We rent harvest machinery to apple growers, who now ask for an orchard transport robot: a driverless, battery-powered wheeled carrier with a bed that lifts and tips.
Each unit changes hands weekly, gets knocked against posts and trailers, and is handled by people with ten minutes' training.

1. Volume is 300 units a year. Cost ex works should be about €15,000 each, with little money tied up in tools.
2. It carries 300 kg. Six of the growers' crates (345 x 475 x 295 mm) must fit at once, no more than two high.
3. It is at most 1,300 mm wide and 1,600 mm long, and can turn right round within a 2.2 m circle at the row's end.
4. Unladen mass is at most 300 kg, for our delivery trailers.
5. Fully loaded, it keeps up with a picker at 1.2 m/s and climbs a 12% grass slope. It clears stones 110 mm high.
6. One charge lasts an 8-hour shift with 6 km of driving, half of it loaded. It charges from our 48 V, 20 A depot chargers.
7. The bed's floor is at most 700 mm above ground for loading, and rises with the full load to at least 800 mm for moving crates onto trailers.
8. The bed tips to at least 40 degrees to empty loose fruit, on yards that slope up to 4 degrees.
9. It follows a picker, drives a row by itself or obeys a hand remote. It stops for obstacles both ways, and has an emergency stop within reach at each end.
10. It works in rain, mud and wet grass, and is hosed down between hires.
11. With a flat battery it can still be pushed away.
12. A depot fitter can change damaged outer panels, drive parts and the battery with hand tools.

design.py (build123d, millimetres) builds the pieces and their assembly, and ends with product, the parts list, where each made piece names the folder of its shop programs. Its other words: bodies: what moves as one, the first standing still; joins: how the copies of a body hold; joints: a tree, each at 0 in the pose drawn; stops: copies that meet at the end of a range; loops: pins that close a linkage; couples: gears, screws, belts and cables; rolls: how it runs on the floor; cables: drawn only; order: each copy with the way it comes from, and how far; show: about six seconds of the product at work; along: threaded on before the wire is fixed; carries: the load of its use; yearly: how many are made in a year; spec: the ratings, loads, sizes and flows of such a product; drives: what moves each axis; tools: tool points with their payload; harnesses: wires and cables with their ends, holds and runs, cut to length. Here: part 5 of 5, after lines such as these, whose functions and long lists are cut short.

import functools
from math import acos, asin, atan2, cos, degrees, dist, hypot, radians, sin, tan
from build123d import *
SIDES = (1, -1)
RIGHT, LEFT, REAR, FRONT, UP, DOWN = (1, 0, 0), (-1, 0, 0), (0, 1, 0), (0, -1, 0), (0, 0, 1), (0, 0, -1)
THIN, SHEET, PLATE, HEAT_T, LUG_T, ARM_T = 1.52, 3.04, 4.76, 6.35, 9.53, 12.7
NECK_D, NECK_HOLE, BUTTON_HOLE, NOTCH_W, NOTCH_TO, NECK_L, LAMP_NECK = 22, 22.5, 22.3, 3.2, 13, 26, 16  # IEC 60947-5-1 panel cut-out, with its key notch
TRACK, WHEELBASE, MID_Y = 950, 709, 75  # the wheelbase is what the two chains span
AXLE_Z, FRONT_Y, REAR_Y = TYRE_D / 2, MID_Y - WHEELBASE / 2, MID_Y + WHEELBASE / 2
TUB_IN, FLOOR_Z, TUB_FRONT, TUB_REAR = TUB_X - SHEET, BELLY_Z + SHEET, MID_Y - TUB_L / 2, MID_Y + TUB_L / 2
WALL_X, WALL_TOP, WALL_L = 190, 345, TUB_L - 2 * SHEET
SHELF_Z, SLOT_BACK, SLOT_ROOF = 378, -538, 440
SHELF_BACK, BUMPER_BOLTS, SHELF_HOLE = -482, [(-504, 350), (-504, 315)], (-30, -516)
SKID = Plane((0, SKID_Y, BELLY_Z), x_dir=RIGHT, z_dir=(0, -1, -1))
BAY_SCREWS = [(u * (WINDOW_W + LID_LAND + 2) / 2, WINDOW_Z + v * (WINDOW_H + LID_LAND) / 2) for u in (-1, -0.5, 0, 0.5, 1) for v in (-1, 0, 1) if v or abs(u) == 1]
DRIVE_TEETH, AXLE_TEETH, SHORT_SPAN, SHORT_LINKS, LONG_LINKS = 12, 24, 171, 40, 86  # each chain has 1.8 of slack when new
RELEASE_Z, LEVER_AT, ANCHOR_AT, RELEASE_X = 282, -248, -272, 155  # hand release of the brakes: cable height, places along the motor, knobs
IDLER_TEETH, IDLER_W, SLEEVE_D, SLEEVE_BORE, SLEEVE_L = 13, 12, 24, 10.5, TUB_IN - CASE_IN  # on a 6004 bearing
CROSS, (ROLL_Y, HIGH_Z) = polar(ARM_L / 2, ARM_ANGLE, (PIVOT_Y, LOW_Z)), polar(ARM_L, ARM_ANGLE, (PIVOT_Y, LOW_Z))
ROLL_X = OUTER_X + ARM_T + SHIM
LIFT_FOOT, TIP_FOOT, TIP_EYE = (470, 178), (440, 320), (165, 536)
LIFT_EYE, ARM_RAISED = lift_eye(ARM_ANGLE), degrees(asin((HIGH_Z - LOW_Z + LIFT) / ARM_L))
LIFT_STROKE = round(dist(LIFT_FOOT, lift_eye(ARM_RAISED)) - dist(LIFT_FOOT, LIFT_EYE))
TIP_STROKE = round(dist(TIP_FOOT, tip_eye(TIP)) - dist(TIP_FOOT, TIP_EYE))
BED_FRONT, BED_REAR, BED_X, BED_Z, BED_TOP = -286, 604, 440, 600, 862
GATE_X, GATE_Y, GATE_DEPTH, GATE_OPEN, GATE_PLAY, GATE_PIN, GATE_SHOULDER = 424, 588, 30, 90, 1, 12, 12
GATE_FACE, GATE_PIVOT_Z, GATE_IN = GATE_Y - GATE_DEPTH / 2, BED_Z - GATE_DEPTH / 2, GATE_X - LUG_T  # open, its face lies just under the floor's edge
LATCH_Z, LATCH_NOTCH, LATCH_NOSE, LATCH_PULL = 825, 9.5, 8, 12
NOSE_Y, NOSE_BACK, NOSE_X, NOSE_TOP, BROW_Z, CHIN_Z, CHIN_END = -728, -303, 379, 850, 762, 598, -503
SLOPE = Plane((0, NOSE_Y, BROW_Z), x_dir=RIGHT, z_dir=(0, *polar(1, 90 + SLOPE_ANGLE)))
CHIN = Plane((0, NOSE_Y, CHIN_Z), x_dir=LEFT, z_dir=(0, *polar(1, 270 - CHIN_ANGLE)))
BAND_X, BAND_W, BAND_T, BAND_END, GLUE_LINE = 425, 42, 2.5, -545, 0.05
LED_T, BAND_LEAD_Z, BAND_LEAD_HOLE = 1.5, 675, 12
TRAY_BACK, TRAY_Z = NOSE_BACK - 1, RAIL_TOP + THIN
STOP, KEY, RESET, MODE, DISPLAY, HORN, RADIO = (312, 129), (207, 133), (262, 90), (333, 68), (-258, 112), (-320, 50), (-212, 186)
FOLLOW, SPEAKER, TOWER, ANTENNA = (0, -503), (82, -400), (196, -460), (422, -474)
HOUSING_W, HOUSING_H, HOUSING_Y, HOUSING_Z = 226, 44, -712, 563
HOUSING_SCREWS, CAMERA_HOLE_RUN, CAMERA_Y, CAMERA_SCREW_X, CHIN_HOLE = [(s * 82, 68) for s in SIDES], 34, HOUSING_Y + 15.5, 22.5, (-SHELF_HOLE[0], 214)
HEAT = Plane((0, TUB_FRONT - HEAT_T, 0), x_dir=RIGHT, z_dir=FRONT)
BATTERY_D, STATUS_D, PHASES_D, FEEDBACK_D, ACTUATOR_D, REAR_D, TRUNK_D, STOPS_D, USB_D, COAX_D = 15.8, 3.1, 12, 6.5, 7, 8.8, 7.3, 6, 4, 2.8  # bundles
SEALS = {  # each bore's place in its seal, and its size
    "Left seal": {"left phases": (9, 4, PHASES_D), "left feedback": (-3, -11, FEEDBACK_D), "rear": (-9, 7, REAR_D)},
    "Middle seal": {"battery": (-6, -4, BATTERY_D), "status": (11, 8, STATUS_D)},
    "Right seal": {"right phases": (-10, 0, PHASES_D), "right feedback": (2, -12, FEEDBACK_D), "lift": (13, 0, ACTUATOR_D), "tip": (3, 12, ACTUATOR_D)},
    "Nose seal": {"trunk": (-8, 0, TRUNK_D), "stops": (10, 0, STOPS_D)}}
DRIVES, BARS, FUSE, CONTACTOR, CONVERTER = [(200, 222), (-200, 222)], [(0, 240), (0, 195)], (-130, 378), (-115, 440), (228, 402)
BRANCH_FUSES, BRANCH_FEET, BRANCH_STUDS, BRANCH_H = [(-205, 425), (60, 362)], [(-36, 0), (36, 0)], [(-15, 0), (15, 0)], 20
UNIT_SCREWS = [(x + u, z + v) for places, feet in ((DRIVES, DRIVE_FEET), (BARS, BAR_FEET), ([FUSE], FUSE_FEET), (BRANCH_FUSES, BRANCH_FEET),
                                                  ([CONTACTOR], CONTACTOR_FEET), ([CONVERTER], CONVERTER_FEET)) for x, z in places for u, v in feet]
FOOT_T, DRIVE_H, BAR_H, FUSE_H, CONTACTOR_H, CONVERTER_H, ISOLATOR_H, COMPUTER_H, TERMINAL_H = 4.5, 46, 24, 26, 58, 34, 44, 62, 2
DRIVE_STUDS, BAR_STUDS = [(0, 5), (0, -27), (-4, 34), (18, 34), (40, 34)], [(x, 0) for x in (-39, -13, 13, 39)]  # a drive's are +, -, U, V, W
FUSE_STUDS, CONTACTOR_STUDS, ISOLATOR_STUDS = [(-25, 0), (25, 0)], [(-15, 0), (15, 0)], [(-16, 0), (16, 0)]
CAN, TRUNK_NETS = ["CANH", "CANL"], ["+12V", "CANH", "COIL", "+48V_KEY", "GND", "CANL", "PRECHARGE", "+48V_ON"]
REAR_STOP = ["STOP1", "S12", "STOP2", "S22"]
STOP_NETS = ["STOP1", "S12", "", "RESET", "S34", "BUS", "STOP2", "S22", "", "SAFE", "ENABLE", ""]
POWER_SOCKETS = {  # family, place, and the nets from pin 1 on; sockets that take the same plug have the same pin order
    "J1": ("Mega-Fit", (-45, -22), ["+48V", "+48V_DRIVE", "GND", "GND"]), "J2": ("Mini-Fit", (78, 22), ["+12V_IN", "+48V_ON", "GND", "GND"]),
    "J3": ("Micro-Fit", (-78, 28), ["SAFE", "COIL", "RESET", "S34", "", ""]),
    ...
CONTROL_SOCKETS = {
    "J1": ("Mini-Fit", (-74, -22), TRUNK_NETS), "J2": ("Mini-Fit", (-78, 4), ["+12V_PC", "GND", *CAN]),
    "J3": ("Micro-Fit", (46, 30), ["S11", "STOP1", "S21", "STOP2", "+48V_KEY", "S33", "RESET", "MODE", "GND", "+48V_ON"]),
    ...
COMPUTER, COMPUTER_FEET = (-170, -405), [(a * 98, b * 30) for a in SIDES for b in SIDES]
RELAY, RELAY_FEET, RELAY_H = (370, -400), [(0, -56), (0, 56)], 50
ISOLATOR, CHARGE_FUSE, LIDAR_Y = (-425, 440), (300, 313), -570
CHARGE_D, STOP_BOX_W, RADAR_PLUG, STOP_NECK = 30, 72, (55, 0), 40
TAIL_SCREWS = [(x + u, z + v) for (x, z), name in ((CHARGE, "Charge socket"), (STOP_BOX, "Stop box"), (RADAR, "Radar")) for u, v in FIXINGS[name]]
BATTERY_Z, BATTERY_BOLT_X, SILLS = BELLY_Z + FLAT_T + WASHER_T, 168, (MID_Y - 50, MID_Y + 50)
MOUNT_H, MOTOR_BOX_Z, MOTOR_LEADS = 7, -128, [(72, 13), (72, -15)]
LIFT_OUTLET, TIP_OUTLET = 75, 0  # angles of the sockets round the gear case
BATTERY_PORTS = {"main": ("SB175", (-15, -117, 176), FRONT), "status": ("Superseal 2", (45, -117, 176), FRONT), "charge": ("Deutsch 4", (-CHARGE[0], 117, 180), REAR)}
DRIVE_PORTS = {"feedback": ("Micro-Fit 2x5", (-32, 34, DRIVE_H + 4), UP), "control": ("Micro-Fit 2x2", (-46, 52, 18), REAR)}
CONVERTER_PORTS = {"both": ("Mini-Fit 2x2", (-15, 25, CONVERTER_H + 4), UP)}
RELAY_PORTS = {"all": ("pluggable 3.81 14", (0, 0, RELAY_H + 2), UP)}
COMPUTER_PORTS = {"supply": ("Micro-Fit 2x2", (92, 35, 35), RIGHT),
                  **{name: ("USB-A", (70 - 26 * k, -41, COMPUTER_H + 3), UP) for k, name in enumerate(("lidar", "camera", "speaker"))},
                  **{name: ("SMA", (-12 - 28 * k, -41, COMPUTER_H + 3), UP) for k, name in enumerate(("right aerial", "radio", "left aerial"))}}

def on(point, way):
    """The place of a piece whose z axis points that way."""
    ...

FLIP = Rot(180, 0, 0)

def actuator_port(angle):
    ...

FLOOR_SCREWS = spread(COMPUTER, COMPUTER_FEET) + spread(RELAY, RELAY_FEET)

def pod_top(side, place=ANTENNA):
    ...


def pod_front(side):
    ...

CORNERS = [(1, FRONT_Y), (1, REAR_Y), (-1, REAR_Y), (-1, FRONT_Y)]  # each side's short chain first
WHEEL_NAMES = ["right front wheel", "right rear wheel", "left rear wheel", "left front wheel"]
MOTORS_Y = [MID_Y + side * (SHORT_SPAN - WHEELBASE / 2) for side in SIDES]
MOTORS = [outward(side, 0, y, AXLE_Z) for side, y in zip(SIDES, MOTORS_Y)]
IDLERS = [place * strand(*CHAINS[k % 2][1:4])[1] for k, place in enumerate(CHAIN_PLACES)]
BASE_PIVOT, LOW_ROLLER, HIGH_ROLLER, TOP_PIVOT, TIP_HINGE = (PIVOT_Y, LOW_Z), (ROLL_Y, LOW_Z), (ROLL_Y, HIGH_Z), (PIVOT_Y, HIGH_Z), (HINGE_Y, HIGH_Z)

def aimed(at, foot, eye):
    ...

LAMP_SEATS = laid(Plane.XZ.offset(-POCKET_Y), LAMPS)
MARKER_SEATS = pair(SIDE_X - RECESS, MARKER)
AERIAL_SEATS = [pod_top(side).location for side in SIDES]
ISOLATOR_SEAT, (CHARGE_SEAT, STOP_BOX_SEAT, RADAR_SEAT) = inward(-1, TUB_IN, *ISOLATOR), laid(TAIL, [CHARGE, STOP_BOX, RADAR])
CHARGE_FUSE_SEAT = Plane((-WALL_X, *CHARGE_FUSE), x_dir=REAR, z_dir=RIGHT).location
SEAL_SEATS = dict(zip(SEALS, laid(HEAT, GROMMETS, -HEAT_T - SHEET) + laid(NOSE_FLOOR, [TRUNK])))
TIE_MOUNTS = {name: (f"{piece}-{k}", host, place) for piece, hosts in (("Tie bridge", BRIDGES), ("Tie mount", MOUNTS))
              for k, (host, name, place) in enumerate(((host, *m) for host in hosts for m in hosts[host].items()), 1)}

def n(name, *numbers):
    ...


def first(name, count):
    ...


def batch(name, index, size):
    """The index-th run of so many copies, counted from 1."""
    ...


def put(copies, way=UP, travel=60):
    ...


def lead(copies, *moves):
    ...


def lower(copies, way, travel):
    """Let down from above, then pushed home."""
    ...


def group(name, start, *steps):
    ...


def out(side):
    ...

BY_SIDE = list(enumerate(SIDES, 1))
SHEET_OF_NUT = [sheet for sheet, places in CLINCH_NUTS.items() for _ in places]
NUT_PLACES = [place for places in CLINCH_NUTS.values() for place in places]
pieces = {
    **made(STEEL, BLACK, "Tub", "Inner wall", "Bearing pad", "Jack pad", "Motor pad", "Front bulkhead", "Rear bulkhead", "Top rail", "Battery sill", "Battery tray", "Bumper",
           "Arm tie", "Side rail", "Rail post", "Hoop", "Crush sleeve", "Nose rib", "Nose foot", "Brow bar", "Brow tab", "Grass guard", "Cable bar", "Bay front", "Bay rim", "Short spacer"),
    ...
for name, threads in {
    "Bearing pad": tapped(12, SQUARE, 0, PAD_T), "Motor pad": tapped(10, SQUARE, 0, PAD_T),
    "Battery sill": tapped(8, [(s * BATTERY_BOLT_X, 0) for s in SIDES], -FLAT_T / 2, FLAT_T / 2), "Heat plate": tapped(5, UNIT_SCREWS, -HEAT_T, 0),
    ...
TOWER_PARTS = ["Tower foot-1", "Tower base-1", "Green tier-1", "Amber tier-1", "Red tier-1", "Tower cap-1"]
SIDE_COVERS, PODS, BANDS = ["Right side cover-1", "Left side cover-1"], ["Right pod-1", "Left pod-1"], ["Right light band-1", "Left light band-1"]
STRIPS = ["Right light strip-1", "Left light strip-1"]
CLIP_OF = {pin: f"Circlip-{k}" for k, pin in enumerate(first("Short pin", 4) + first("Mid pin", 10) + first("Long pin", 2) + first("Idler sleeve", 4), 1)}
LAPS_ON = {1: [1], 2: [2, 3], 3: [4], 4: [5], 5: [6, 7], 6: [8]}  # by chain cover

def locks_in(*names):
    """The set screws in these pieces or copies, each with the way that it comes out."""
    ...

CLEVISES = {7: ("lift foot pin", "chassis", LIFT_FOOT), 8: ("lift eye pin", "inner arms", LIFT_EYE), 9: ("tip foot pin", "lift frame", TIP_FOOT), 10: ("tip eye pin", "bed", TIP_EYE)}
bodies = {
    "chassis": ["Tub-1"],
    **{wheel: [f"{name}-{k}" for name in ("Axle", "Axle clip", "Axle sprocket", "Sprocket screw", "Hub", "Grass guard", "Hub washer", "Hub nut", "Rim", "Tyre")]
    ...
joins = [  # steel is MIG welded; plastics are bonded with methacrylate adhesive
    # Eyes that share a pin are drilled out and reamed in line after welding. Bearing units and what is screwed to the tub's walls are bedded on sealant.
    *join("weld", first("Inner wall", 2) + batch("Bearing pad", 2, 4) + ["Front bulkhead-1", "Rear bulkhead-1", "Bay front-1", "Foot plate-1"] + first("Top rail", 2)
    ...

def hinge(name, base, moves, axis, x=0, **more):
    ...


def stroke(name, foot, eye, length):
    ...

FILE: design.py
joints = [
    *[hinge(f"{name} motor", "chassis", f"{name} motor", (y, AXLE_Z), side * WALL_X) for name, side, y in zip(("right", "left"), SIDES, MOTORS_Y)],
    *[hinge(name, "chassis", name, (y, AXLE_Z), side * TRACK / 2) for name, (side, y) in zip(WHEEL_NAMES, CORNERS)],
    *[hinge(f"idler {k}", "chassis", f"idler {k}", (place.position.Y, place.position.Z), place.position.X) for k, place in enumerate(IDLERS, 1)],
    hinge("scissor foot", "chassis", "inner arms", BASE_PIVOT),
    hinge("scissor cross", "inner arms", "outer arms", CROSS),
    hinge("scissor head", "outer arms", "lift frame", TOP_PIVOT),
    *[hinge(f"roller {k}", "outer arms", f"roller {k}", LOW_ROLLER, side * ROLL_X) for k, side in BY_SIDE],
    *[hinge(f"roller {k + 2}", "inner arms", f"roller {k + 2}", HIGH_ROLLER, side * ROLL_X) for k, side in BY_SIDE],
    hinge("lift foot", "chassis", "lift case", LIFT_FOOT), stroke("lift", LIFT_FOOT, LIFT_EYE, LIFT_STROKE),
    hinge("bed hinge", "lift frame", "bed", TIP_HINGE),
    hinge("tip foot", "lift frame", "tip case", TIP_FOOT), {**stroke("tip", TIP_FOOT, TIP_EYE, TIP_STROKE), "after": {"lift": 0}},
    *[hinge(name, fork, name, axis) for name, fork, axis in CLEVISES.values()],
    hinge("tailgate", "bed", "tailgate", (GATE_Y, GATE_PIVOT_Z), range=[-GATE_OPEN, 0], after={"right latch": LATCH_PULL, "left latch": LATCH_PULL},
          holds_by=["Latch pin-1", "Striker-1"]),
    *[{"name": f"{name} latch", "type": "slide", "on": "tailgate", "moves": f"{name} latch", "at": [side * GATE_X, GATE_Y, LATCH_Z], "axis": [-side, 0, 0],
       "range": [0, LATCH_PULL], "holds_by": [f"Latch body-{k}", f"Latch pin-{k}"]} for (k, side), name in zip(BY_SIDE, ("right", "left"))],
]


def clinch(sheet):
    return [put(f"Clinch nut-{k}", Plane(place).z_dir, 8) for k, (place, held) in enumerate(zip(NUT_PLACES, SHEET_OF_NUT), 1) if held == sheet]


def stick(*hosts):
    return [put(copy, Plane(place).z_dir, 45) for copy, host, place in TIE_MOUNTS.values() if host in hosts]


def pinned(pin, side, travel=52):
    return [lower(pin, out(-side), travel), put(CLIP_OF[pin], out(side), 6)]


def lock(*names, then=()):
    return [lead(screw, way * 14, *then) for screw, way in locks_in(*names).items()]


def panel_mount(copies, nut, way, travel=60):
    return [put(copies, way, travel), put(f"Panel nut-{nut}", -Vector(way), 30)]


def chassis_steps():
    steps = [put(f"Bearing pad-{k}", out(-side), 30) for k, (side, _) in enumerate(CORNERS, 5)]
    for k, side in BY_SIDE:
        steps += [put(f"Pivot boss-{k}", out(side), 40), put(f"Top rail-{k}", out(side)),
                  group(f"wall {k}", f"Inner wall-{k}", put(batch("Bearing pad", k, 2) + n("Motor pad", k), out(side)), put(f"Pivot ear-{k}"), *stick(f"Inner wall-{k}")), put(f"@wall {k}", UP, 400)]
    steps += [put(first("Battery sill", 2), UP, 400), lower("Cable bar-1", REAR, 70), *stick("Cable bar-1"), put("Front bulkhead-1", UP, 400), put("Rear bulkhead-1", REAR),
              group("bay front", "Bay front-1", *clinch("Bay front-1")), put("@bay front", UP, 400), put("Bay rim-1"),
              group("foot bracket", "Foot plate-1", put(first("Foot lug", 2))), put("@foot bracket", UP, 400), put(first("Jack pad", 4), DOWN)]
    for k, side in BY_SIDE:
        steps.append(put(batch("Rivet nut M6", k, 6), out(side), 20))
    return steps + [put(first("Rivet nut M8", 8), UP, 20), *[step for sheet in ("Tub-1", "Front bulkhead-1", "Rear bulkhead-1") for step in clinch(sheet)]]


def axle_steps(k, side):
    inner, outer = 2 * k - 1, 2 * k
    return [put([f"Bearing housing-{inner}", f"Bearing ring-{inner}"], out(-side), 50), lower(batch("Bearing bolt", inner, 4), out(-side), 62),
            put(f"Axle sprocket-{k}", UP, 400),
            group(f"axle {k}", f"Axle-{k}", put([f"Bearing housing-{outer}", f"Bearing ring-{outer}"], out(-side), 210), put(f"Ring screw-{outer}", UP, 15),
                  put(batch("Axle key", inner, 2), UP, 15), put(batch("Axle key", outer, 2), DOWN, 15)),
            put(f"@axle {k}", out(side), 200), put(batch("Bearing bolt", outer, 4), out(side), 40), put(f"Axle clip-{k}", out(-side), 10),
            put([f"Ring screw-{inner}", f"Sprocket screw-{k}"], UP, 15)]

def drive_steps(k, side):
    steps = [group(f"motor {k}", f"Gear motor-{k}", put(f"Drive sprocket-{k}", out(side), 50), put(f"Pinion screw-{k}", UP, 25)),
             lead(f"@motor {k}", (-side * 77, 0, 0), (0, 0, 400)), *[lead(n("Motor screw", 4 * k - 3 + j, 4 * k - 1 + j), (-side * 36, 0, 0), (0, side * way * 25, 0), (0, 0, 450)) for j, way in enumerate((-1, 1))]]
    steps[0]["steps"][0]["put"].append(f"Motor shaft-{k}")
    for chain_name, idler, way in (("Short", 2 * k - 1, out(side)), ("Long", 2 * k, out(-side))):
        steps += [{"put": [f"{chain_name} chain-{k}"], "in_place": "opened"},
                  group(f"idler {idler}", f"Idler sleeve-{idler}", put([f"Idler ring-{idler}", f"Idler sprocket-{idler}"], way), put(CLIP_OF[f"Idler sleeve-{idler}"], way, 30)),
                  put(f"@idler {idler}", UP, 300), put(f"Slot cover-{idler}", out(side)), put(f"Idler bolt-{idler}", out(side), 125),
                  *[lower(f"Idler {name}-{idler}", out(-side), 30) for name in ("washer", "nut")]]
    for cover in (3 * k - 2, 3 * k, 3 * k - 1):
        steps += [group(f"case cover {cover}", f"Chain cover-{cover}", *clinch(f"Chain cover-{cover}"), put(n("Cover lap", *LAPS_ON[cover]))), lead(f"@case cover {cover}", (0, 0, 110), (0, 20 * (cover in (1, 6)), 0), (0, 0, 200)),
                  put(f"Case screw-{2 * cover - 1}", out(side), 20), put(f"Case screw-{2 * cover}", out(-side), 20)]
    return steps


def battery_steps():
    return [group("battery", "Battery tray-1", put(n("Battery sill", 3, 4)), put(first("Battery mat", 4)), put(first("Mat washer", 4)), put("Battery-1"), put(first("Battery screw", 4), UP, 25)),
            put("@battery", DOWN, 230), put(first("Tray screw", 4), DOWN, 20), put("Charge fuse-1", RIGHT), put(first("Holder screw", 2), RIGHT, 20)]


def tail_steps():
    return [put(["Charge socket-1", "Stop box-1", "Radar-1"], REAR), put(first("Tail screw", len(TAIL_SCREWS)), REAR, 70),
            *[step for k in (1, 2) for step in panel_mount(f"Release knob-{k}", k + 10, REAR)]]


def wheel_steps(k, side):
    way = out(side)
    return [group(f"hub {k}", f"Hub-{k}", put(f"Grass guard-{k}", out(-side), 30), put(batch("Wheel stud", k, 4), out(-side), 35)),
            put(f"@hub {k}", way, 170), put(f"Hub washer-{k}", way), put(f"Hub nut-{k}", way),
            group(f"wheel {k}", f"Rim-{k}", put(f"Tyre-{k}", way, 220)), put(f"@wheel {k}", way, 160), put(batch("Wheel nut", k, 4), way, 30)]


def axle_pin(pin, side):
    """A roller's pin goes in from outside, and is clipped on the open side of its arm."""
    return [put(pin, out(side)), put(CLIP_OF[pin], out(-side), 6)]


def lift_steps():
    scissors = [group("inner frame", "Crossbar-1", put(first("Crossbar lug", 2), DOWN), *[put(f"{name}-{k}", out(side)) for name in ("Inner arm", "Arm boss", "Short spacer") for k, side in BY_SIDE],
                      *stick("Inner arm-1", "Crossbar-1"), *[s for k, side in BY_SIDE for s in (put(n("Bush", k, k + 2), out(side), 20), put(f"Bush-{k + 12}", out(-side), 20))]),
                lead("@inner frame", (0, 55, 0), (0, 0, -300))]
    for k, side in BY_SIDE:
        scissors += [*pinned(f"Short pin-{k}", side, 36), put(f"@roller {k}", out(side), 30), *axle_pin(f"Short pin-{k + 2}", side)]
    steps = [*[group(f"roller {k}", f"Roller-{k}", put(f"Bush-{k + 8}", out(SIDES[k % 2]), 20)) for k in range(1, 5)],
             group("scissors", "Arm tie-1", *[put(f"Outer arm-{k}", out(side)) for k, side in BY_SIDE], *[put(f"Bush-{k + 4}", out(side), 20) for k, side in BY_SIDE], *scissors, *lock("Outer arm")),
             put(["Lift actuator-1", "Lift rod-1"], UP, 400), *pinned("Mid pin-7", 1, 80),
             put("@scissors", UP, 300), lead("Mid pin-8", (-60, 0, 0), (0, 60, 0), (0, 0, 300)), put(CLIP_OF["Mid pin-8"], RIGHT, 6)]
    for k, side in BY_SIDE:
        steps += [*pinned(f"Long pin-{k}", side, 150), lower(f"Track-{k}", FRONT, 84), lower(batch("Track screw", k, 2), out(-side), 80), put(batch("Track nut", k, 2), out(side), 20)]
    steps += [*lock(*first("Pivot boss", 2)),
              group("upper frame", "Hanger tube-1", put(first("Hanger", 2), DOWN), put("Frame side-1", RIGHT), put(first("Frame tube", 2), LEFT), put("Frame side-2", LEFT),
                    *[put(n("Pivot boss", k + 2, k + 4), out(side), 40) for k, side in BY_SIDE], *[put(f"@roller {k + 2}", out(-side), 30) for k, side in BY_SIDE]),
              put("@upper frame", UP, 400)]
    for k, side in BY_SIDE:
        steps += [*pinned(f"Mid pin-{k + 2}", side), *axle_pin(f"Mid pin-{k}", side)]
    return steps + lock("Inner arm") + [s for k, side in BY_SIDE for s in lock(f"Pivot boss-{k + 2}", then=[(0, 220, 0), (-side * 60, 0, 0), (0, 0, 200)])]


def bed_steps():
    build = [put("Headboard-1", UP, 300), put(first("Bearer", 4) + ["Tip bearer-1"], DOWN), put(first("Bed lug", 2) + first("Hinge plate", 2) + ["Stringer-1"], DOWN),
             *[s for k, side in BY_SIDE for s in (put(f"Corner post-{k}", out(side)), put(f"Striker-{k}", out(-side)), put(f"Gate ear-{k}", REAR))],
             *[put(f"Bush-{k + 6}", out(side), 20) for k, side in BY_SIDE],
             put(["Tip actuator-1", "Tip rod-1"], DOWN, 100), put("Mid pin-10", LEFT), put(CLIP_OF["Mid pin-10"], RIGHT, 6),
             group("gate", "Tailgate-1", *[put(f"Gate cheek-{k}", out(side), 25) for k, side in BY_SIDE]),
             put("@gate", REAR, 100)]
    for k, side in BY_SIDE:
        build += [put(f"Gate pivot-{k}", out(-side), 35), put([f"Latch body-{k}", f"Latch pin-{k}"], out(-side), 30),
                  group(f"bed side {k}", SIDE_COVERS[k - 1], put(batch("Side boss", k, 6), out(-side)), put(batch("Insert", k, 6), out(-side), 15), put([f"Side inlay-{k}", f"Reflector-{k}"], out(side))),
                  put(f"@bed side {k}", out(side), 100), put(batch("Side screw", k, 6), out(-side), 40),
                  group(f"rail {k}", f"Side rail-{k}", put(f"Rail post-{k}", DOWN, 20)), put(f"@rail {k}", UP, 130), put(batch("Rail screw", k, 4), out(-side), 40)]
    return [put(first("Buffer", 4), UP, 30), group("bed", "Bed pan-1", *build), lead("@bed", (0, 0, 60), (0, -30, 0), (0, 0, 450)),
            *[s for k, side in BY_SIDE for s in (put(f"Mid pin-{k + 4}", out(-side)), put(CLIP_OF[f"Mid pin-{k + 4}"], out(side), 6))],
            *lock(*n("Pivot boss", 5, 6)), lead("Mid pin-9", (-130, 0, 0), (0, 0, 90), (0, 200, 0)), put(CLIP_OF["Mid pin-9"], RIGHT, 6),
            put("Rear cover-1", REAR, 150), put(first("Rear screw", 4), REAR, 20)]


def nose_steps():
    down, up = CHIN.z_dir, SLOPE.z_dir
    build = [put("Nose rib-1", RIGHT), put(first("Brow bar", 2), up), put("Nose rib-2", LEFT), put(first("Brow tab", 2), DOWN, 30), lower(first("Nose foot", 2), (0, -1, 1), 40),
             put("Rivet nut M6-13", up, 20), *clinch("Nose tray-1"), *clinch("Nose rib-1"), *clinch("Nose rib-2"),
             put(batch("Standoff", 2, 6), DOWN, 20), put(first("Drain valve", 4), UP, 20),
             group("face", "Nose front-1", put(n("Pod boss", 7, 8), REAR), put(n("Insert", 19, 20), REAR, 15), put("Brow tape-1")), put("@face", down, 200), put(n("Pod screw", 7, 8), REAR, 20),
             put(n("Cover washer", *range(3, 11)), down, 20), put(first("Chin screw", 8), down, 20), put("Chin grommet-1", down, 20),
             group("camera", "Camera housing-1", put("Camera-1", UP), put(first("Camera screw", 2), DOWN, 20), put(n("Insert", 21, 22), -down, 15)),
             put("@camera", down), put(first("Housing screw", 2), -down, 20),
             *stick("Nose tray-1", "Nose rib-1", "Nose rib-2"), put(["Computer-1", "Control board-1", "Safety relay-1"], UP, 200), put(first("Computer screw", len(FLOOR_SCREWS)) + batch("Board screw", 2, 6), UP, 20)]
    for k, side in BY_SIDE:
        build += [group(f"pod {k}", PODS[k - 1], put(batch("Pod boss", k, 3), out(-side), 110), put(batch("Insert", k + 4, 3), out(-side), 15), put(STRIPS[k - 1], FRONT, 220), put(BANDS[k - 1], FRONT, 220),
                        put([f"Bezel-{k}", f"Corner strip-{k}", f"Side marker-{k}"], out(side)), put(batch("Lamp screw", k + 2, 2), out(-side), 20),
                        put(f"Pod cheek-{k}", out(-side)), put(f"Side tape-{k}", out(-side))),
                  put(f"@pod {k}", out(side), 120), lower(batch("Pod screw", k, 3), out(-side), 100), put(f"Pod filler-{k}", REAR, 30),
                  put(f"Satellite aerial-{k}", pod_top(side).z_dir), lead(f"Panel nut-{k + 8}", pod_top(side).z_dir * -35, (-side * 100, 0, 0), (0, 0, 200))]
    build += [group("hoop", "Hoop-1", *[put(batch("Crush sleeve", k, 2), out(side), 30) for k, side in BY_SIDE], put(first("Hoop grommet", 2), DOWN, 180)),
              put("@hoop", UP, 200), *[lead(batch("Hoop screw", k, 2), (-side * 100, 0, 0), (0, -50, 0), (0, 0, 400)) for k, side in BY_SIDE]]
    return [put("Rim gasket-1"), group("nose", "Nose tray-1", *build), put("@nose", UP, 500), lead(first("Nose bolt", 4), (0, 0, 30), (0, -40, 0), (0, 0, 550)),
            {"put": ["Nose seal-1"], "in_place": "opened"}]


def lid_steps():
    up = SLOPE.z_dir
    controls = ["Stop button-1", "Key switch-1", "Reset button-1", "Flush button-1", "Display-1", "Flush button-2", "Radio aerial-1"]
    return [group("lid", "Nose lid-1", put(["Switch plate-1", "Display plate-1"], up), *[s for k, c in enumerate(controls, 1) for s in panel_mount(c, k, up)], put("Plinth-1"),
                  put("Follow head-1"), put(first("Head screw", 2), DOWN), *panel_mount("Speakerphone-1", 8, UP), put(TOWER_PARTS), put(first("Tower screw", 2), DOWN), put(first("Lid pad", 2), UP, 20)),
            put("@lid", up, 45), put(n("Cover washer", *range(11, 15)), UP, 20), put(first("Lid screw", 4), UP, 20), put("Lid knob-1", up, 20)]


order = [
    {"put": ["Tub-1"]}, *chassis_steps(),
    *[step for k, (side, _) in enumerate(CORNERS, 1) for step in axle_steps(k, side)],
    *[step for k, side in BY_SIDE for step in drive_steps(k, side)],
    *battery_steps(), *tail_steps(),
    group("power panel", "Heat plate-1", put(batch("Standoff", 1, 6), REAR, 20), *stick("Heat plate-1"),
          put(first("Motor drive", 2) + first("Bus bar", 2) + first("Branch fuse", 2) + ["Main fuse-1", "Contactor-1", "Converter-1", "Power board-1"], FRONT),
          put(first("Unit screw", len(UNIT_SCREWS)) + batch("Board screw", 1, 6), FRONT, 20)),
    lead("@power panel", (0, -6, 0), (0, 0, 400)), put(first("Plate screw", 4), FRONT, 20),
    lower("Isolator-1", RIGHT, 78), put(first("Isolator screw", 2), LEFT, 20),
    *lift_steps(), {"put": ["Left seal-1", "Middle seal-1", "Right seal-1"], "in_place": "opened"}, *bed_steps(), *nose_steps(),
    put("Lid gasket-1", FRONT, 100), put(first("Gasket stop", len(BAY_SCREWS)), FRONT, 20), group("bay lid", "Bay lid-1", put("Bay vent-1", FRONT, 20)),
    put("@bay lid", FRONT, 100), put(first("Bay screw", len(BAY_SCREWS)), FRONT, 25),
    group("bumper", "Bumper-1", *[put(batch("Weld nut", k, 2), out(-side), 15) for k, side in BY_SIDE], put("Slot roof-1"), *stick("Bumper-1", "Slot roof-1"), *clinch("Bumper-1"),
          put("Shelf grommet-1", UP, 20), put("Lidar-1", FRONT, 100), put(first("Lidar screw", 2), DOWN, 20)),
    put("@bumper", FRONT, 300), *[put(batch("Bumper bolt", k, 2), out(side), 30) for k, side in BY_SIDE],
    *lid_steps(),
    group("fascia", "Front cover-1", put(first("Pocket rim", 2) + first("Work lamp", 2), FRONT), put(first("Lamp screw", 4), REAR, 20)),
    lead("@fascia", (0, -1, -18), (0, -300, 0)), put(first("Cover washer", 2), SKID.z_dir, 25), put(n("Cover screw", 5, 6), SKID.z_dir, 25),
    put("Bumper plate-1", FRONT), put(first("Cover screw", 4), FRONT, 25),
    *[lead([panel, f"Rear panel-{k}"], (side * 26, 0, 0), (0, 0, -20), (side * 200, 0, 0)) for (k, side), panel in zip(BY_SIDE, ("Front panel-1", "Isolator panel-1"))],
    *[put(batch("Panel screw", k, 6), out(side), 20) for k, side in BY_SIDE], put("Isolator key-1", LEFT),
    *[step for k, (side, _) in enumerate(CORNERS, 1) for step in wheel_steps(k, side)],
    put(first("Crate", 3), UP, 400), put(n("Crate", 4, 5, 6), UP, 100),
]


# ---------------------------------------------------------------- wiring

def xyz(vector):
    return [round(v, 3) + 0 for v in Vector(vector)]


def wire_end(copy, by, place, **more):
    plane = Plane(place)
    return {"on": copy, "by": by, "at": xyz(plane.origin), "out": xyz(plane.z_dir), "row": xyz(plane.x_dir), **more}


def plug(copy, seat, port, **more):
    return wire_end(copy, port[0], seat * on(*port[1:]), **more)


def neck_plug(copy, seat, kind="Micro-Fit 2x1", length=NECK_L, **more):
    return plug(copy, seat, (kind, (0, 0, -length), DOWN), **more)


def eyelet(copy, seat, stud, d, way):
    return {"on": copy, "by": f"ring M{d}", "at": xyz((seat * Pos(*stud, TERMINAL_H)).position), "out": list(way), "row": xyz(Plane(seat).z_dir)}


def on_plate(place, height=0):
    return HEAT.location * Pos(*place, height)


def on_dash(place):
    return SLOPE.location * Pos(*place, THIN)


def at_bar(k, stud, way):
    return eyelet(f"Bus bar-{k}", on_plate(BARS[k - 1], BAR_H), BAR_STUDS[stud], 6, way)


def at_drive(k, stud, way):
    return eyelet(f"Motor drive-{k}", on_plate(DRIVES[k - 1], DRIVE_H), DRIVE_STUDS[stud], 6, way)


def at_fuse(stud, way):
    return eyelet("Main fuse-1", on_plate(FUSE, FUSE_H), FUSE_STUDS[stud], 8, way)


def at_branch(k, stud, way):
    return eyelet(f"Branch fuse-{k}", on_plate(BRANCH_FUSES[k - 1], BRANCH_H), BRANCH_STUDS[stud], 6, way)


def at_contactor(stud, way):
    return eyelet("Contactor-1", on_plate(CONTACTOR, CONTACTOR_H), CONTACTOR_STUDS[stud], 8, way)


def at_isolator(stud, way):
    return eyelet("Isolator-1", ISOLATOR_SEAT * Pos(Z=ISOLATOR_H), ISOLATOR_STUDS[stud], 8, way)


def at_battery(port):
    return plug("Battery-1", Pos(0, MID_Y, BATTERY_Z), BATTERY_PORTS[port])


def at_computer(port):
    return plug("Computer-1", Pos(*COMPUTER, TRAY_Z), COMPUTER_PORTS[port], keyed="labelled")


def power(ref):
    return {"board": "Power board-1", "ref": ref, "keyed": "labelled"}


def control(ref):
    return {"board": "Control board-1", "ref": ref, "keyed": "labelled"}


def ties(d, *names):
    """Ties round a bundle d across."""
    return {name: {"tie": copy, "at": xyz((place * Pos(Z=MOUNT_H + d / 2)).position), "along": xyz(Plane(place).x_dir)}
            for name, (copy, _, place) in TIE_MOUNTS.items() if name in names}


def bar_tie(d, name):
    """On the cable bar, and on through the bulkhead."""
    return {"bar": ties(d, name)[name], **sealed(name)}


def breakout(at, along):
    return {"fork": {"at": list(at), "along": list(along)}}


def sealed(name):
    """The bore of a split seal that grips this bundle; loose wires are bedded in sealant there."""
    seal = next(seal for seal, bores in SEALS.items() if name in bores)
    bore = Plane(SEAL_SEATS[seal] * Pos(*SEALS[seal][name][:2], 1))
    return {"seal": {"by": f"{seal}-1", "at": xyz(bore.origin), "along": xyz(bore.z_dir), "after": f"{seal}-1"}}


def by_shelf(dx):
    return [[SHELF_HOLE[0] + dx, SHELF_HOLE[1], SHELF_Z + dz] for dz in (-14, 8)]


def by_chin(dx):
    return [xyz(CHIN.from_local_coords((CHIN_HOLE[0] - dx, CHIN_HOLE[1], height))) for height in (14, -18)]


def wire(net, start, end, size, amps):
    colour = COLOURS.get(net, "red" if net.startswith("+48V") else "orange" if net.startswith("+12V") else "white")
    return [net, start, end, f"{size} {colour}", amps]


def pin_for_pin(nets, size, amps):
    return [wire(net, f"a.{pin}", f"b.{pin}", "AWG22" if net in CAN else size, 0.05 if net in CAN else amps) for pin, net in enumerate(nets, 1) if net]


def cable(kind, d, nets=(), amps=1, to="b", skip=0, supply=""):
    """Its first two cores carry the supply."""
    cores = [[net, str(pin + skip), str(pin), f"{colour} {supply}".strip() if pin < 3 else colour, amps if pin < 3 else 0.05] for pin, (net, colour) in enumerate(zip(nets, CORE_COLOURS), 1)]
    return [{"kind": kind, "d": d, "from": "a", "to": to, **({"cores": cores} if cores else {"amps": amps})}]


def actuator_cable(ref):
    """Supply, CAN and ENABLE; the screen lies on pin 6."""
    return cable("5x0.34 screened robot cable", ACTUATOR_D, POWER_SOCKETS[ref][2][:5], 6.5, supply="1.0 mm2")


def harness(name, after, ends, holds, *runs, cover=None, **conductors):
    return {"name": name, "after": after, "ends": dict(zip("abcde", ends)), "holds": holds,
            "runs": [{"via": runs[0], "cover": cover} if cover else runs[0], *runs[1:]], **conductors}


def link(name, net, size, amps, start, end, *way):
    return harness(name, PANEL_IN, [start, end], {}, ["a", *way, "b"], wires=[wire(net, "a.1", "b.1", size, amps)])


COLOURS = {"GND": "black", "CANH": "yellow", "CANL": "green", "COIL": "violet", "LAMPS": "grey", "SAFE": "pink", "ENABLE": "pink",
           **dict.fromkeys(("S11", "STOP1", "S12"), "blue"), **dict.fromkeys(("S21", "STOP2", "S22"), "brown"), "U": "blue", "V": "green", "W": "yellow"}
CORE_COLOURS = ["red", "black", "yellow", "green", "white", "brown", "grey", "pink", "blue", "violet"]
FEEDBACK = ["BRAKE+", "BRAKE-", "+5V", "0V", "HALL_U", "HALL_V", "HALL_W", "ENCODER_A", "ENCODER_B", "THERMISTOR"]
MAIN_WIRE, PHASE_WIRE, MAIN_AMPS, DRIVE_AMPS = "16 mm2 silicone", "6 mm2 silicone", 72, 35
CHARGE_WIRE, CHARGE_PINS = "4 mm2 silicone", {"amps": 25, "mm2": 4}  # size 12 contacts
PANEL_IN, LIFT_IN, NOSE_ON, BUMPER_IN = "Isolator screw-1", CLIP_OF["Mid pin-2"], "Nose bolt-1", "Bumper bolt-4"


def motor_harnesses(k, name, phase_run, feedback_run, tails):
    side, box = SIDES[k - 1], MOTORS[k - 1] * Pos(Z=WALL_X + MOTOR_BOX_Z)
    phases, feedback = (wire_end(f"Gear motor-{k}", "lead", box * Pos(*place) * Rot(Z=90), pitch=7) for place in MOTOR_LEADS)
    return [harness(f"{name} phases", PANEL_IN, [phases, *[at_drive(k, stud, UP) for stud in (2, 3, 4)]],
                    {**ties(PHASES_D, *phase_run), **bar_tie(PHASES_D, f"{name.lower()} phases"), **breakout((side * 155, -418, 325), out(side))},
                    phase_run, *[["fork", length, end] for end, length in zip("bcd", tails)], cover="braid",
                    wires=[wire(net, f"a.{pin}", f"{end}.1", PHASE_WIRE, 30) for pin, (net, end) in enumerate(zip("UVW", "bcd"), 1)]),
            harness(f"{name} brake and encoder", PANEL_IN, [feedback, plug(f"Motor drive-{k}", on_plate(DRIVES[k - 1]), DRIVE_PORTS["feedback"])],
                    {**ties(FEEDBACK_D, *feedback_run), **bar_tie(FEEDBACK_D, f"{name.lower()} feedback")}, feedback_run, cables=cable("10x0.25 screened cable", FEEDBACK_D, FEEDBACK, 0.5))]


def pod_lights(k, ref, trunk):
    nets = CONTROL_SOCKETS[ref][2]
    ends = [control(ref), wire_end(STRIPS[k - 1], "lead", pod_front(SIDES[k - 1]).location * Pos(0, BAND_LEAD_Z, GLUE_LINE) * FLIP), neck_plug(f"Side marker-{k}", MARKER_SEATS[k - 1], length=LAMP_NECK)]
    return harness(f"{('Right', 'Left')[k - 1]} pod lights", NOSE_ON, ends, ties(4.5, *trunk), trunk, [trunk[-1], 300, "b"], [trunk[-1], 85, "c"], cover="braid",
                   wires=[wire(net, f"a.{pin}", to, "AWG22", 0.45) for pin, (net, to) in enumerate(zip(nets, ("b.1", "b.2", "c.1", "c.2")), 1)])


def fanned(nets, *pins, size="AWG22", amps=0.3):
    return [wire(net, f"a.{pin}", to, size, 2 if net.startswith("+48V") else amps) for pin, (net, to) in enumerate(zip(nets, pins), 1)]


# Rails
#   +48V        battery, 51.2 V, 100 A fuse, isolator; 72 A when climbing. Through a 20 A fuse, a 5 A fuse and the key switch it feeds the converter and the precharge.
#   +48V_DRIVE  behind the contactor: two motor drives, 35 A each, and two actuators, 6.5 A each on 10 A fuses behind one of 20 A.
#               Drives and motors give their peak of 90 A for 10 s; a loaded half turn on the spot takes up to 73 A for 5 s.
#   +48V_CHARGE 20 A from the charger, by a 25 A fuse next to the battery. The BMS keeps this port dead until the charger's plug bridges the pilot pair, which also bars driving.
#   +12V        converter, 10 A: computer 3.4 A, lamps and tower 2.1 A, radar, relays, contactor coil, display, follow head and control board 1.2 A.
#   +3V3        control board's regulator, 0.1 A. Each drive gives its motor's sensors 5 V; the computer gives its USB units 5 V.
# Loads and inputs
#   each gear motor: its drive, by "phases"; brake, Hall sensors, encoder and thermistor: the same drive, by "brake and encoder"
#   lift and tip: drivers, end switches and position sensors are inside the actuators; supply, ENABLE and CAN from the power board
#   stop buttons, on the nose and at the tail: each breaks both channels of the safety relay (S11 to S12, S21 to S22). One of its contacts drops SAFE, the feed of the
#     contactor and of the precharge relay, so that +48V_DRIVE is dead; the other drops ENABLE of both drives and both actuators, and the brakes fall in.
#     The reset button (S33 to S34) works only while the contactor's mirror contact shows it open.
#   brake release: a switch on each brake's hand lever lies in series with its coil, inside the gear motor. While a knob is pulled, the drive finds BRAKE+ to BRAKE-
#     open and reports it, and neither side drives.
#   precharge: after a reset the controller closes its relay for 2 s at most, and the contactor only once BUS has reached nine tenths of the battery's voltage
#   follow head, display, buttons, tower and lamps: control board; camera, lidar, speakerphone and aerials: computer; radar: CAN. Nothing has a fan.
# Lidar and camera stop the robot going forward, the radar going backward or turning on the spot.
# Lift and tip run only at a standstill, while their key on the remote control is held, as the scissors are open when raised. The bed tips only while the lift's position
# sensor reads down and the inertial sensor less than TIP_SLOPE, and lifts only while it is level. Both boards are lacquered against damp.
harnesses = [
    harness("Battery", PANEL_IN, [at_battery("main"), at_fuse(1, RIGHT), at_bar(2, 1, DOWN)], bar_tie(BATTERY_D, "battery"),
            ["a", 113, "bar", 160, "seal"], ["seal", 170, [-25, -420, 350], "b"], ["seal", 255, [-10, -435, 260], [-13, -435, 180], [-13, -415, 160], "c"], cover="braid",
            wires=[wire("+48V_PACK", "a.1", "b.1", MAIN_WIRE, MAIN_AMPS), wire("GND", "a.2", "c.1", MAIN_WIRE, MAIN_AMPS)]),
    link("Fuse link", "+48V_FUSED", MAIN_WIRE, MAIN_AMPS, at_fuse(0, LEFT), at_isolator(0, DOWN), 98),
    link("Isolator link", "+48V", MAIN_WIRE, MAIN_AMPS, at_isolator(1, UP), at_contactor(0, LEFT), 135, [-215, -425, 490]),
    link("Contactor link", "+48V_DRIVE", MAIN_WIRE, MAIN_AMPS, at_contactor(1, DOWN), at_bar(1, 1, UP), 220, [-70, -425, 330]),
    link("Right drive plus", "+48V_DRIVE", MAIN_WIRE, DRIVE_AMPS, at_bar(1, 3, RIGHT), at_drive(1, 0, LEFT), 150, [130, -417, 230]),
    link("Right drive minus", "GND", MAIN_WIRE, DRIVE_AMPS, at_bar(2, 3, RIGHT), at_drive(1, 1, LEFT), 150, [130, -417, 195]),
    link("Left drive plus", "+48V_DRIVE", MAIN_WIRE, DRIVE_AMPS, at_bar(1, 0, LEFT), at_drive(2, 0, RIGHT), 150, [-130, -417, 230]),
    link("Left drive minus", "GND", MAIN_WIRE, DRIVE_AMPS, at_bar(2, 0, LEFT), at_drive(2, 1, RIGHT), 150, [-130, -417, 195]),
    link("Key fuse link", "+48V", MAIN_WIRE, 2, at_contactor(0, UP), at_branch(1, 1, UP), 118),
    link("Actuator fuse link", "+48V_DRIVE", MAIN_WIRE, 13, at_bar(1, 2, UP), at_branch(2, 0, DOWN), 110),
    harness("Board feed", PANEL_IN, [power("J1"), at_branch(1, 0, UP), at_branch(2, 1, DOWN), at_bar(2, 2, DOWN)], ties(4, "key_feed"),
            ["a", 250, [-25, -440, 460], [-80, -392, 492], "key_feed", 95, "b"], ["a", 160, [50, -440, 350], "c"], ["a", 315, [15, -445, 350], [15, -430, 190], [13, -410, 165], "d"],
            wires=[wire(net, f"a.{pin}", f"{end}.1", "AWG12 silicone", amps) for pin, (net, end, amps) in enumerate(zip(POWER_SOCKETS["J1"][2], "bcd", (2, 13, 15)), 1)]),
    harness("Converter", PANEL_IN, [power("J2"), plug("Converter-1", on_plate(CONVERTER), CONVERTER_PORTS["both"])], {}, ["a", 130, [175, -445, 445], "b"],
            wires=fanned(POWER_SOCKETS["J2"][2], "b.1", "b.2", "b.3", "b.4", size="AWG16 silicone", amps=6)),
    harness("Contactor coil", PANEL_IN, [power("J3"), wire_end("Contactor-1", "lead", on_plate(CONTACTOR) * on((29, 0, 25), RIGHT))], {}, ["a", 90, [-40, -412, 455], "b"],
            wires=pin_for_pin(POWER_SOCKETS["J3"][2], "AWG22", 0.25)),
    harness("Right drive control", PANEL_IN, [power("J4"), plug("Motor drive-1", on_plate(DRIVES[0]), DRIVE_PORTS["control"])], {}, ["a", 150, [150, -410, 380], [156, -385, 330], "b"],
            cover="twisted", wires=pin_for_pin(POWER_SOCKETS["J4"][2], "AWG22", 0.05)),
    harness("Left drive control", PANEL_IN, [power("J5"), plug("Motor drive-2", on_plate(DRIVES[1]), DRIVE_PORTS["control"])], ties(4, "control_1", "control_2"),
            ["a", 110, [-18, -405, 380], [-30, -380, 352], "control_1", 145, "control_2", 90, "b"], cover="twisted", wires=pin_for_pin(POWER_SOCKETS["J5"][2], "AWG22", 0.05)),
    harness("Battery status", PANEL_IN, [at_battery("status"), power("J8")], bar_tie(STATUS_D, "status"), ["a", 150, "bar", 165, "seal", 135, [38, -415, 370], "b"],
            cover="twisted", wires=pin_for_pin(CAN, "AWG22", 0.05)),
    harness("Charge", PANEL_IN, [{**at_battery("charge"), **CHARGE_PINS}, neck_plug("Charge socket-1", CHARGE_SEAT, "Deutsch 4", **CHARGE_PINS),
                                 *[wire_end("Charge fuse-1", "lead", CHARGE_FUSE_SEAT * on((-s * 27, 0, 15), out(-s))) for s in SIDES]], ties(8.6, "charge"),
            ["a", 195, [-135, 300, 332], "charge", 115, "b"], ["a", 105, "c"], ["d", 62, "charge"], cover="sleeve",
            wires=[wire("+48V_PORT", "a.1", "c.1", CHARGE_WIRE, 20), wire("+48V_CHARGE", "d.1", "b.1", CHARGE_WIRE, 20), wire("GND", "a.2", "b.2", CHARGE_WIRE, 20),
                   *[wire(f"PILOT{pin - 2}", f"a.{pin}", f"b.{pin}", "AWG20", 0.01) for pin in (3, 4)]]),
    harness("Tail", PANEL_IN, [power("J9"), neck_plug("Stop box-1", STOP_BOX_SEAT, "M12 4", LAMP_NECK, keyed="A-coded"),
                               neck_plug("Radar-1", RADAR_SEAT * Pos(*RADAR_PLUG), "M12 4", LAMP_NECK, keyed="B-coded")],
            {**ties(REAR_D, "rear_1", "rear_2", "rear_3"), **bar_tie(REAR_D, "rear")},
            ["a", 265, [-50, -452, 400], [-115, -440, 345], "seal", 165, "bar", 120, "rear_3", 280, "rear_2", 230, "rear_1"], ["rear_1", 280, [-170, 415, 370], [-100, 400, 440], "b"], ["rear_1", 180, [-100, 410, 270], "c"],
            cables=cable("4x0.34 cable", 5.2, REAR_STOP, 0.05) + cable("4x0.34 screened cable", 5.2, POWER_SOCKETS["J9"][2][4:], 0.25, "c", 4)),
    *motor_harnesses(1, "Right", ["a", 110, "bar", 160, "seal", 85, "fork"], ["a", 150, "bar", 165, "seal", 205, [108, -425, 300], [132, -462, 276], "b"], (76, 95, 120)),
    *motor_harnesses(2, "Left", ["a", 190, "phases_1", 225, "phases_2", 175, "bar", 160, "seal", 84, "fork"],
                     ["a", 180, "feedback_1", 205, "feedback_2", 170, "bar", 160, "seal", 220, [-180, -462, 280], "b"], (82, 68, 61)),
    harness("Lift", LIFT_IN, [plug("Lift actuator-1", aimed(LIFT_FOOT, LIFT_FOOT, LIFT_EYE), actuator_port(LIFT_OUTLET), keyed="A"), power("J6")],
            {**ties(ACTUATOR_D, "lift_1", "lift_2", "lift_3"), **bar_tie(ACTUATOR_D, "lift")},
            ["a", 235, [150, 460, 325], "lift_1", 205, "lift_2", 190, "lift_3", 155, "bar", 170, "seal", 260, [126, -450, 372], "b"], cables=actuator_cable("J6")),
    harness("Tip", LIFT_IN, [plug("Tip actuator-1", aimed(TIP_FOOT, TIP_FOOT, TIP_EYE), actuator_port(TIP_OUTLET), keyed="B", after=CLIP_OF["Mid pin-9"]), power("J7")],
            {**ties(ACTUATOR_D, "crossbar", "arm"), **bar_tie(ACTUATOR_D, "tip")},
            ["a", 360, [210, 370, 440], "crossbar", 190, "arm", 305, [175, -110, 370], "bar", 165, "seal", 195, [108, -448, 375], "b"], cables=actuator_cable("J7")),
    harness("Trunk", NOSE_ON, [power("J10"), control("J1")], sealed("trunk"), ["a", 80, "seal", 205, [55, -428, 605], "b"], cover="braid",
            wires=[wire(net, f"a.{pin}", f"b.{pin}", *(("AWG16 silicone", 6.5) if net in ("+12V", "GND") else ("AWG22", 0.05 if net in CAN else 2))) for pin, net in enumerate(TRUNK_NETS, 1)]),
    harness("Stop trunk", NOSE_ON, [power("J11"), control("J10")], sealed("stops"), ["a", 90, "seal", 325, [60, -470, 580], [200, -470, 585], "b"], cover="yellow braid",
            wires=pin_for_pin(STOP_NETS, "AWG22", 0.3)),
    harness("Safety relay", NOSE_ON, [control("J11"), plug("Safety relay-1", Pos(*RELAY, TRAY_Z), RELAY_PORTS["all"])], {}, ["a", 195, [325, -400, 625], "b"], cover="yellow braid",
            wires=pin_for_pin(CONTROL_SOCKETS["J11"][2], "AWG22", 0.3)),
    harness("Computer", NOSE_ON, [control("J2"), at_computer("supply")], {}, ["a", 200, [60, -380, 575], "b"], cover="twisted", wires=pin_for_pin(CONTROL_SOCKETS["J2"][2], "AWG20", 3.4)),
    pod_lights(1, "J7", ["a", 160, "right_lights", 185, "right_pod"]),
    pod_lights(2, "J8", ["a", 145, "left_lights_1", 195, "left_lights_2", 195, "left_lights_3", 185, "left_pod"]),
    harness("Switch panel", NOSE_ON, [control("J3"), neck_plug("Stop button-1", on_dash(STOP), "M12 4", STOP_NECK),
                                      *[neck_plug(copy, on_dash(place), keyed="labelled") for copy, place in (("Key switch-1", KEY), ("Reset button-1", RESET), ("Flush button-1", MODE))]],
            {**ties(7, "switches"), **breakout((270, -520, 730), FRONT)}, ["a", 120, "switches", 340, "fork"], ["fork", 85, "b"], ["fork", 125, "c"], ["fork", 135, "d"], ["fork", 170, "e"],
            cover="braid", wires=fanned(CONTROL_SOCKETS["J3"][2], "b.1", "b.2", "b.3", "b.4", "c.1", "d.1", "d.2", "e.1", "e.2", "c.2")),
    harness("Display", NOSE_ON, [control("J6"), neck_plug("Display-1", on_dash(DISPLAY), "Micro-Fit 2x2"), neck_plug("Flush button-2", on_dash(HORN))],
            {**ties(5.5, "display_1", "display_2"), **breakout((-290, -530, 720), FRONT)}, ["a", 175, "display_1", 255, "display_2", 350, "fork"], ["fork", 120, "b"], ["fork", 165, "c"],
            cover="braid", wires=fanned(CONTROL_SOCKETS["J6"][2], "b.1", "b.2", "b.3", "b.4", "c.1", "c.2")),
    harness("Tower", NOSE_ON, [control("J4"), neck_plug("Tower foot-1", Pos(*TOWER, NOSE_TOP), "Micro-Fit 2x2", keyed="labelled")], ties(4.5, "tower"), ["a", 155, "tower", 320, "b"],
            cover="braid", wires=pin_for_pin(CONTROL_SOCKETS["J4"][2], "AWG22", 0.25)),
    harness("Follow head", NOSE_ON, [control("J5"), neck_plug("Follow head-1", Pos(*FOLLOW, NOSE_TOP), "Micro-Fit 2x2")], ties(4.5, "follow"), ["a", 160, "follow", 410, "b"],
            cover="braid", wires=pin_for_pin(CONTROL_SOCKETS["J5"][2], "AWG22", 0.05)),
    harness("Camera", NOSE_ON, [wire_end("Camera-1", "lead", Pos(0, CAMERA_Y, HOUSING_Z + 12.5)), at_computer("camera")], ties(USB_D, "camera"),
            ["a", 240, [-40, -660, 630], "camera", 215, [-140, -485, 650], "b"], cables=cable("USB cable", USB_D)),
    harness("Speakerphone", NOSE_ON, [neck_plug("Speakerphone-1", Pos(*SPEAKER, NOSE_TOP), "USB-C"), at_computer("speaker")], {}, ["a", 450, "b"], cables=cable("USB cable", USB_D)),
    harness("Radio aerial", NOSE_ON, [neck_plug("Radio aerial-1", SLOPE.location * Pos(*RADIO), "SMA"), at_computer("radio")], {}, ["a", 350, "b"], cables=cable("coax", COAX_D, amps=0.1)),
    harness("Right aerial", NOSE_ON, [neck_plug("Satellite aerial-1", AERIAL_SEATS[0], "SMA"), at_computer("right aerial")], ties(COAX_D, "aerial_1", "aerial_2", "aerial_3"),
            ["a", 235, "aerial_1", 225, "aerial_2", 215, "aerial_3", 275, "b"], cables=cable("coax", COAX_D, amps=0.1)),
    harness("Left aerial", NOSE_ON, [neck_plug("Satellite aerial-2", AERIAL_SEATS[1], "SMA"), at_computer("left aerial")], {}, ["a", 310, "b"], cables=cable("coax", COAX_D, amps=0.1)),
    harness("Lidar", BUMPER_IN, [wire_end("Lidar-1", "lead", on((0, LIDAR_Y, SHELF_Z), DOWN)), at_computer("lidar")], ties(USB_D, "lidar"),
            ["a", 190, [-17, -543, 325], *by_shelf(-4), "lidar", 340, *by_chin(-4), [-60, -475, 655], "b"], cables=cable("USB cable", USB_D)),
    harness("Work lamps", BUMPER_IN, [control("J9"), *[neck_plug(f"Work lamp-{k}", seat, "Superseal 2", LAMP_NECK) for k, seat in enumerate(LAMP_SEATS, 1)]],
            {**ties(4.5, "lamps"), **ties(3.2, "right_lamp", "left_lamp"), **breakout((SHELF_HOLE[0] + 6, SHELF_HOLE[1] + 4, 350), DOWN)},
            ["a", 435, [150, -490, 600], [0, -505, 580], *by_chin(4)[::-1], "lamps", 80, *by_shelf(4)[::-1], "fork"], ["fork", 145, "right_lamp", 140, "b"], ["fork", 110, [-60, -494, 335], "left_lamp", 140, "c"],
            cover="braid", wires=fanned(CONTROL_SOCKETS["J9"][2], "b.1", "b.2", "c.1", "c.2", amps=0.4)),
]

product = {
    "name": "Orchard transport robot",
    "yearly": 300,
    "pieces": pieces,
    "bodies": bodies,
    "joins": joins,
    "joints": joints,
    "loops": [*[{"between": [track, f"roller {k + more}"], "type": "slot", "at": [side * (ROLL_X + ARM_T / 2), *axis], "axis": list(RIGHT), "along": list(REAR)}
                for track, axis, more in (("chassis", LOW_ROLLER, 0), ("lift frame", HIGH_ROLLER, 2)) for k, side in BY_SIDE],
              {"between": ["lift rod", "lift eye pin"], "at": [0, *LIFT_EYE], "axis": list(RIGHT)},
              {"between": ["tip rod", "tip eye pin"], "at": [0, *TIP_EYE], "axis": list(RIGHT)}],
    "couples": [{"follows": wheel, "drive": f"{wheel.split()[0]} motor", "between": [f"Axle sprocket-{k + 1}", f"Drive sprocket-{k // 2 + 1}"],
                 "belt": f"{('Short', 'Long')[k % 2]} chain-{k // 2 + 1}", "ratio": DRIVE_TEETH / AXLE_TEETH} for k, wheel in enumerate(WHEEL_NAMES)]
               + [{"follows": f"idler {k + 1}", "drive": f"{wheel.split()[0]} motor", "between": [f"Idler sprocket-{k + 1}", f"Drive sprocket-{k // 2 + 1}"],
                   "belt": f"{('Short', 'Long')[k % 2]} chain-{k // 2 + 1}", "crossed": True, "ratio": -DRIVE_TEETH / IDLER_TEETH} for k, wheel in enumerate(WHEEL_NAMES)],
    "stops": [{"joint": "tailgate", "at": -GATE_OPEN, "between": ["Gate cheek-1", "Bearer-4"]}, {"joint": "tailgate", "at": 0, "between": ["Gate cheek-1", "Striker-1"]}],

    # Each knob at the tail pulls a brake off, so that the robot can be pushed with a flat battery
    "cables": [{"d": 5, "finish": "black plastic", "through": [["chassis", [side * (WALL_X + ANCHOR_AT), y, RELEASE_Z], [-side, 0, 0]], ["chassis", [-side * (RELEASE_X + 3), y + 80, RELEASE_Z], list(REAR)],
                                                               ["chassis", [-side * RELEASE_X, TUB_REAR - NECK_L, RELEASE_Z], list(REAR)]]} for side, y in zip(SIDES, MOTORS_Y)],
    # All four wheels are driven, and opposed sides turn it on the spot
    "rolls": {"along": list(FRONT), "wheels": [[wheel, f"Tyre-{k}"] for k, wheel in enumerate(WHEEL_NAMES, 1)], "driven_by": WHEEL_NAMES[0]},
    # 4.8 N m (12 peak) x 22 x 0.9 at the reducer; the chains double it, so each wheel has 90 N m (225 peak) at 68 rpm
    "drives": [*[{"joint": f"{side} motor", "by": [f"Gear motor-{k}", f"Motor shaft-{k}"], "rated": 94, "peak": 235, "speed": 818, "brake": True} for k, side in ((1, "right"), (2, "left"))],
               *[{"joint": axis.lower(), "by": [f"{axis} actuator-1", f"{axis} rod-1"], "rated": 10000, "peak": 12000, "speed": 11, "brake": True} for axis in ("Lift", "Tip")]],
    "tools": [{"on": "Bed pan-1", "at": [0, (BED_FRONT + BED_REAR) / 2, BED_Z + THIN], "payload_kg": 300}],
    "carries": [{"on": ["Bed pan-1"], "newtons": 2943}],
    "order": order,
    "harnesses": harnesses,
    "show": [{"move": {"right motor": 540, "left motor": 540}, "seconds": 1.6}, {"move": {"lift": LIFT_STROKE}, "seconds": 1.2}, {"move": {"lift": 0}, "seconds": 0.9},
             {"move": {"right latch": LATCH_PULL, "left latch": LATCH_PULL}, "seconds": 0.3}, {"move": {"tailgate": -GATE_OPEN}, "seconds": 0.6},
             {"move": {"tip": TIP_STROKE}, "seconds": 1.2}, {"move": {"tip": 0}, "seconds": 0.9},
             {"move": {"tailgate": 0}, "seconds": 0.5}, {"move": {"right latch": 0, "left latch": 0}, "seconds": 0.2}],
    "spec": {"grams": 300000, "volts": 48},
}
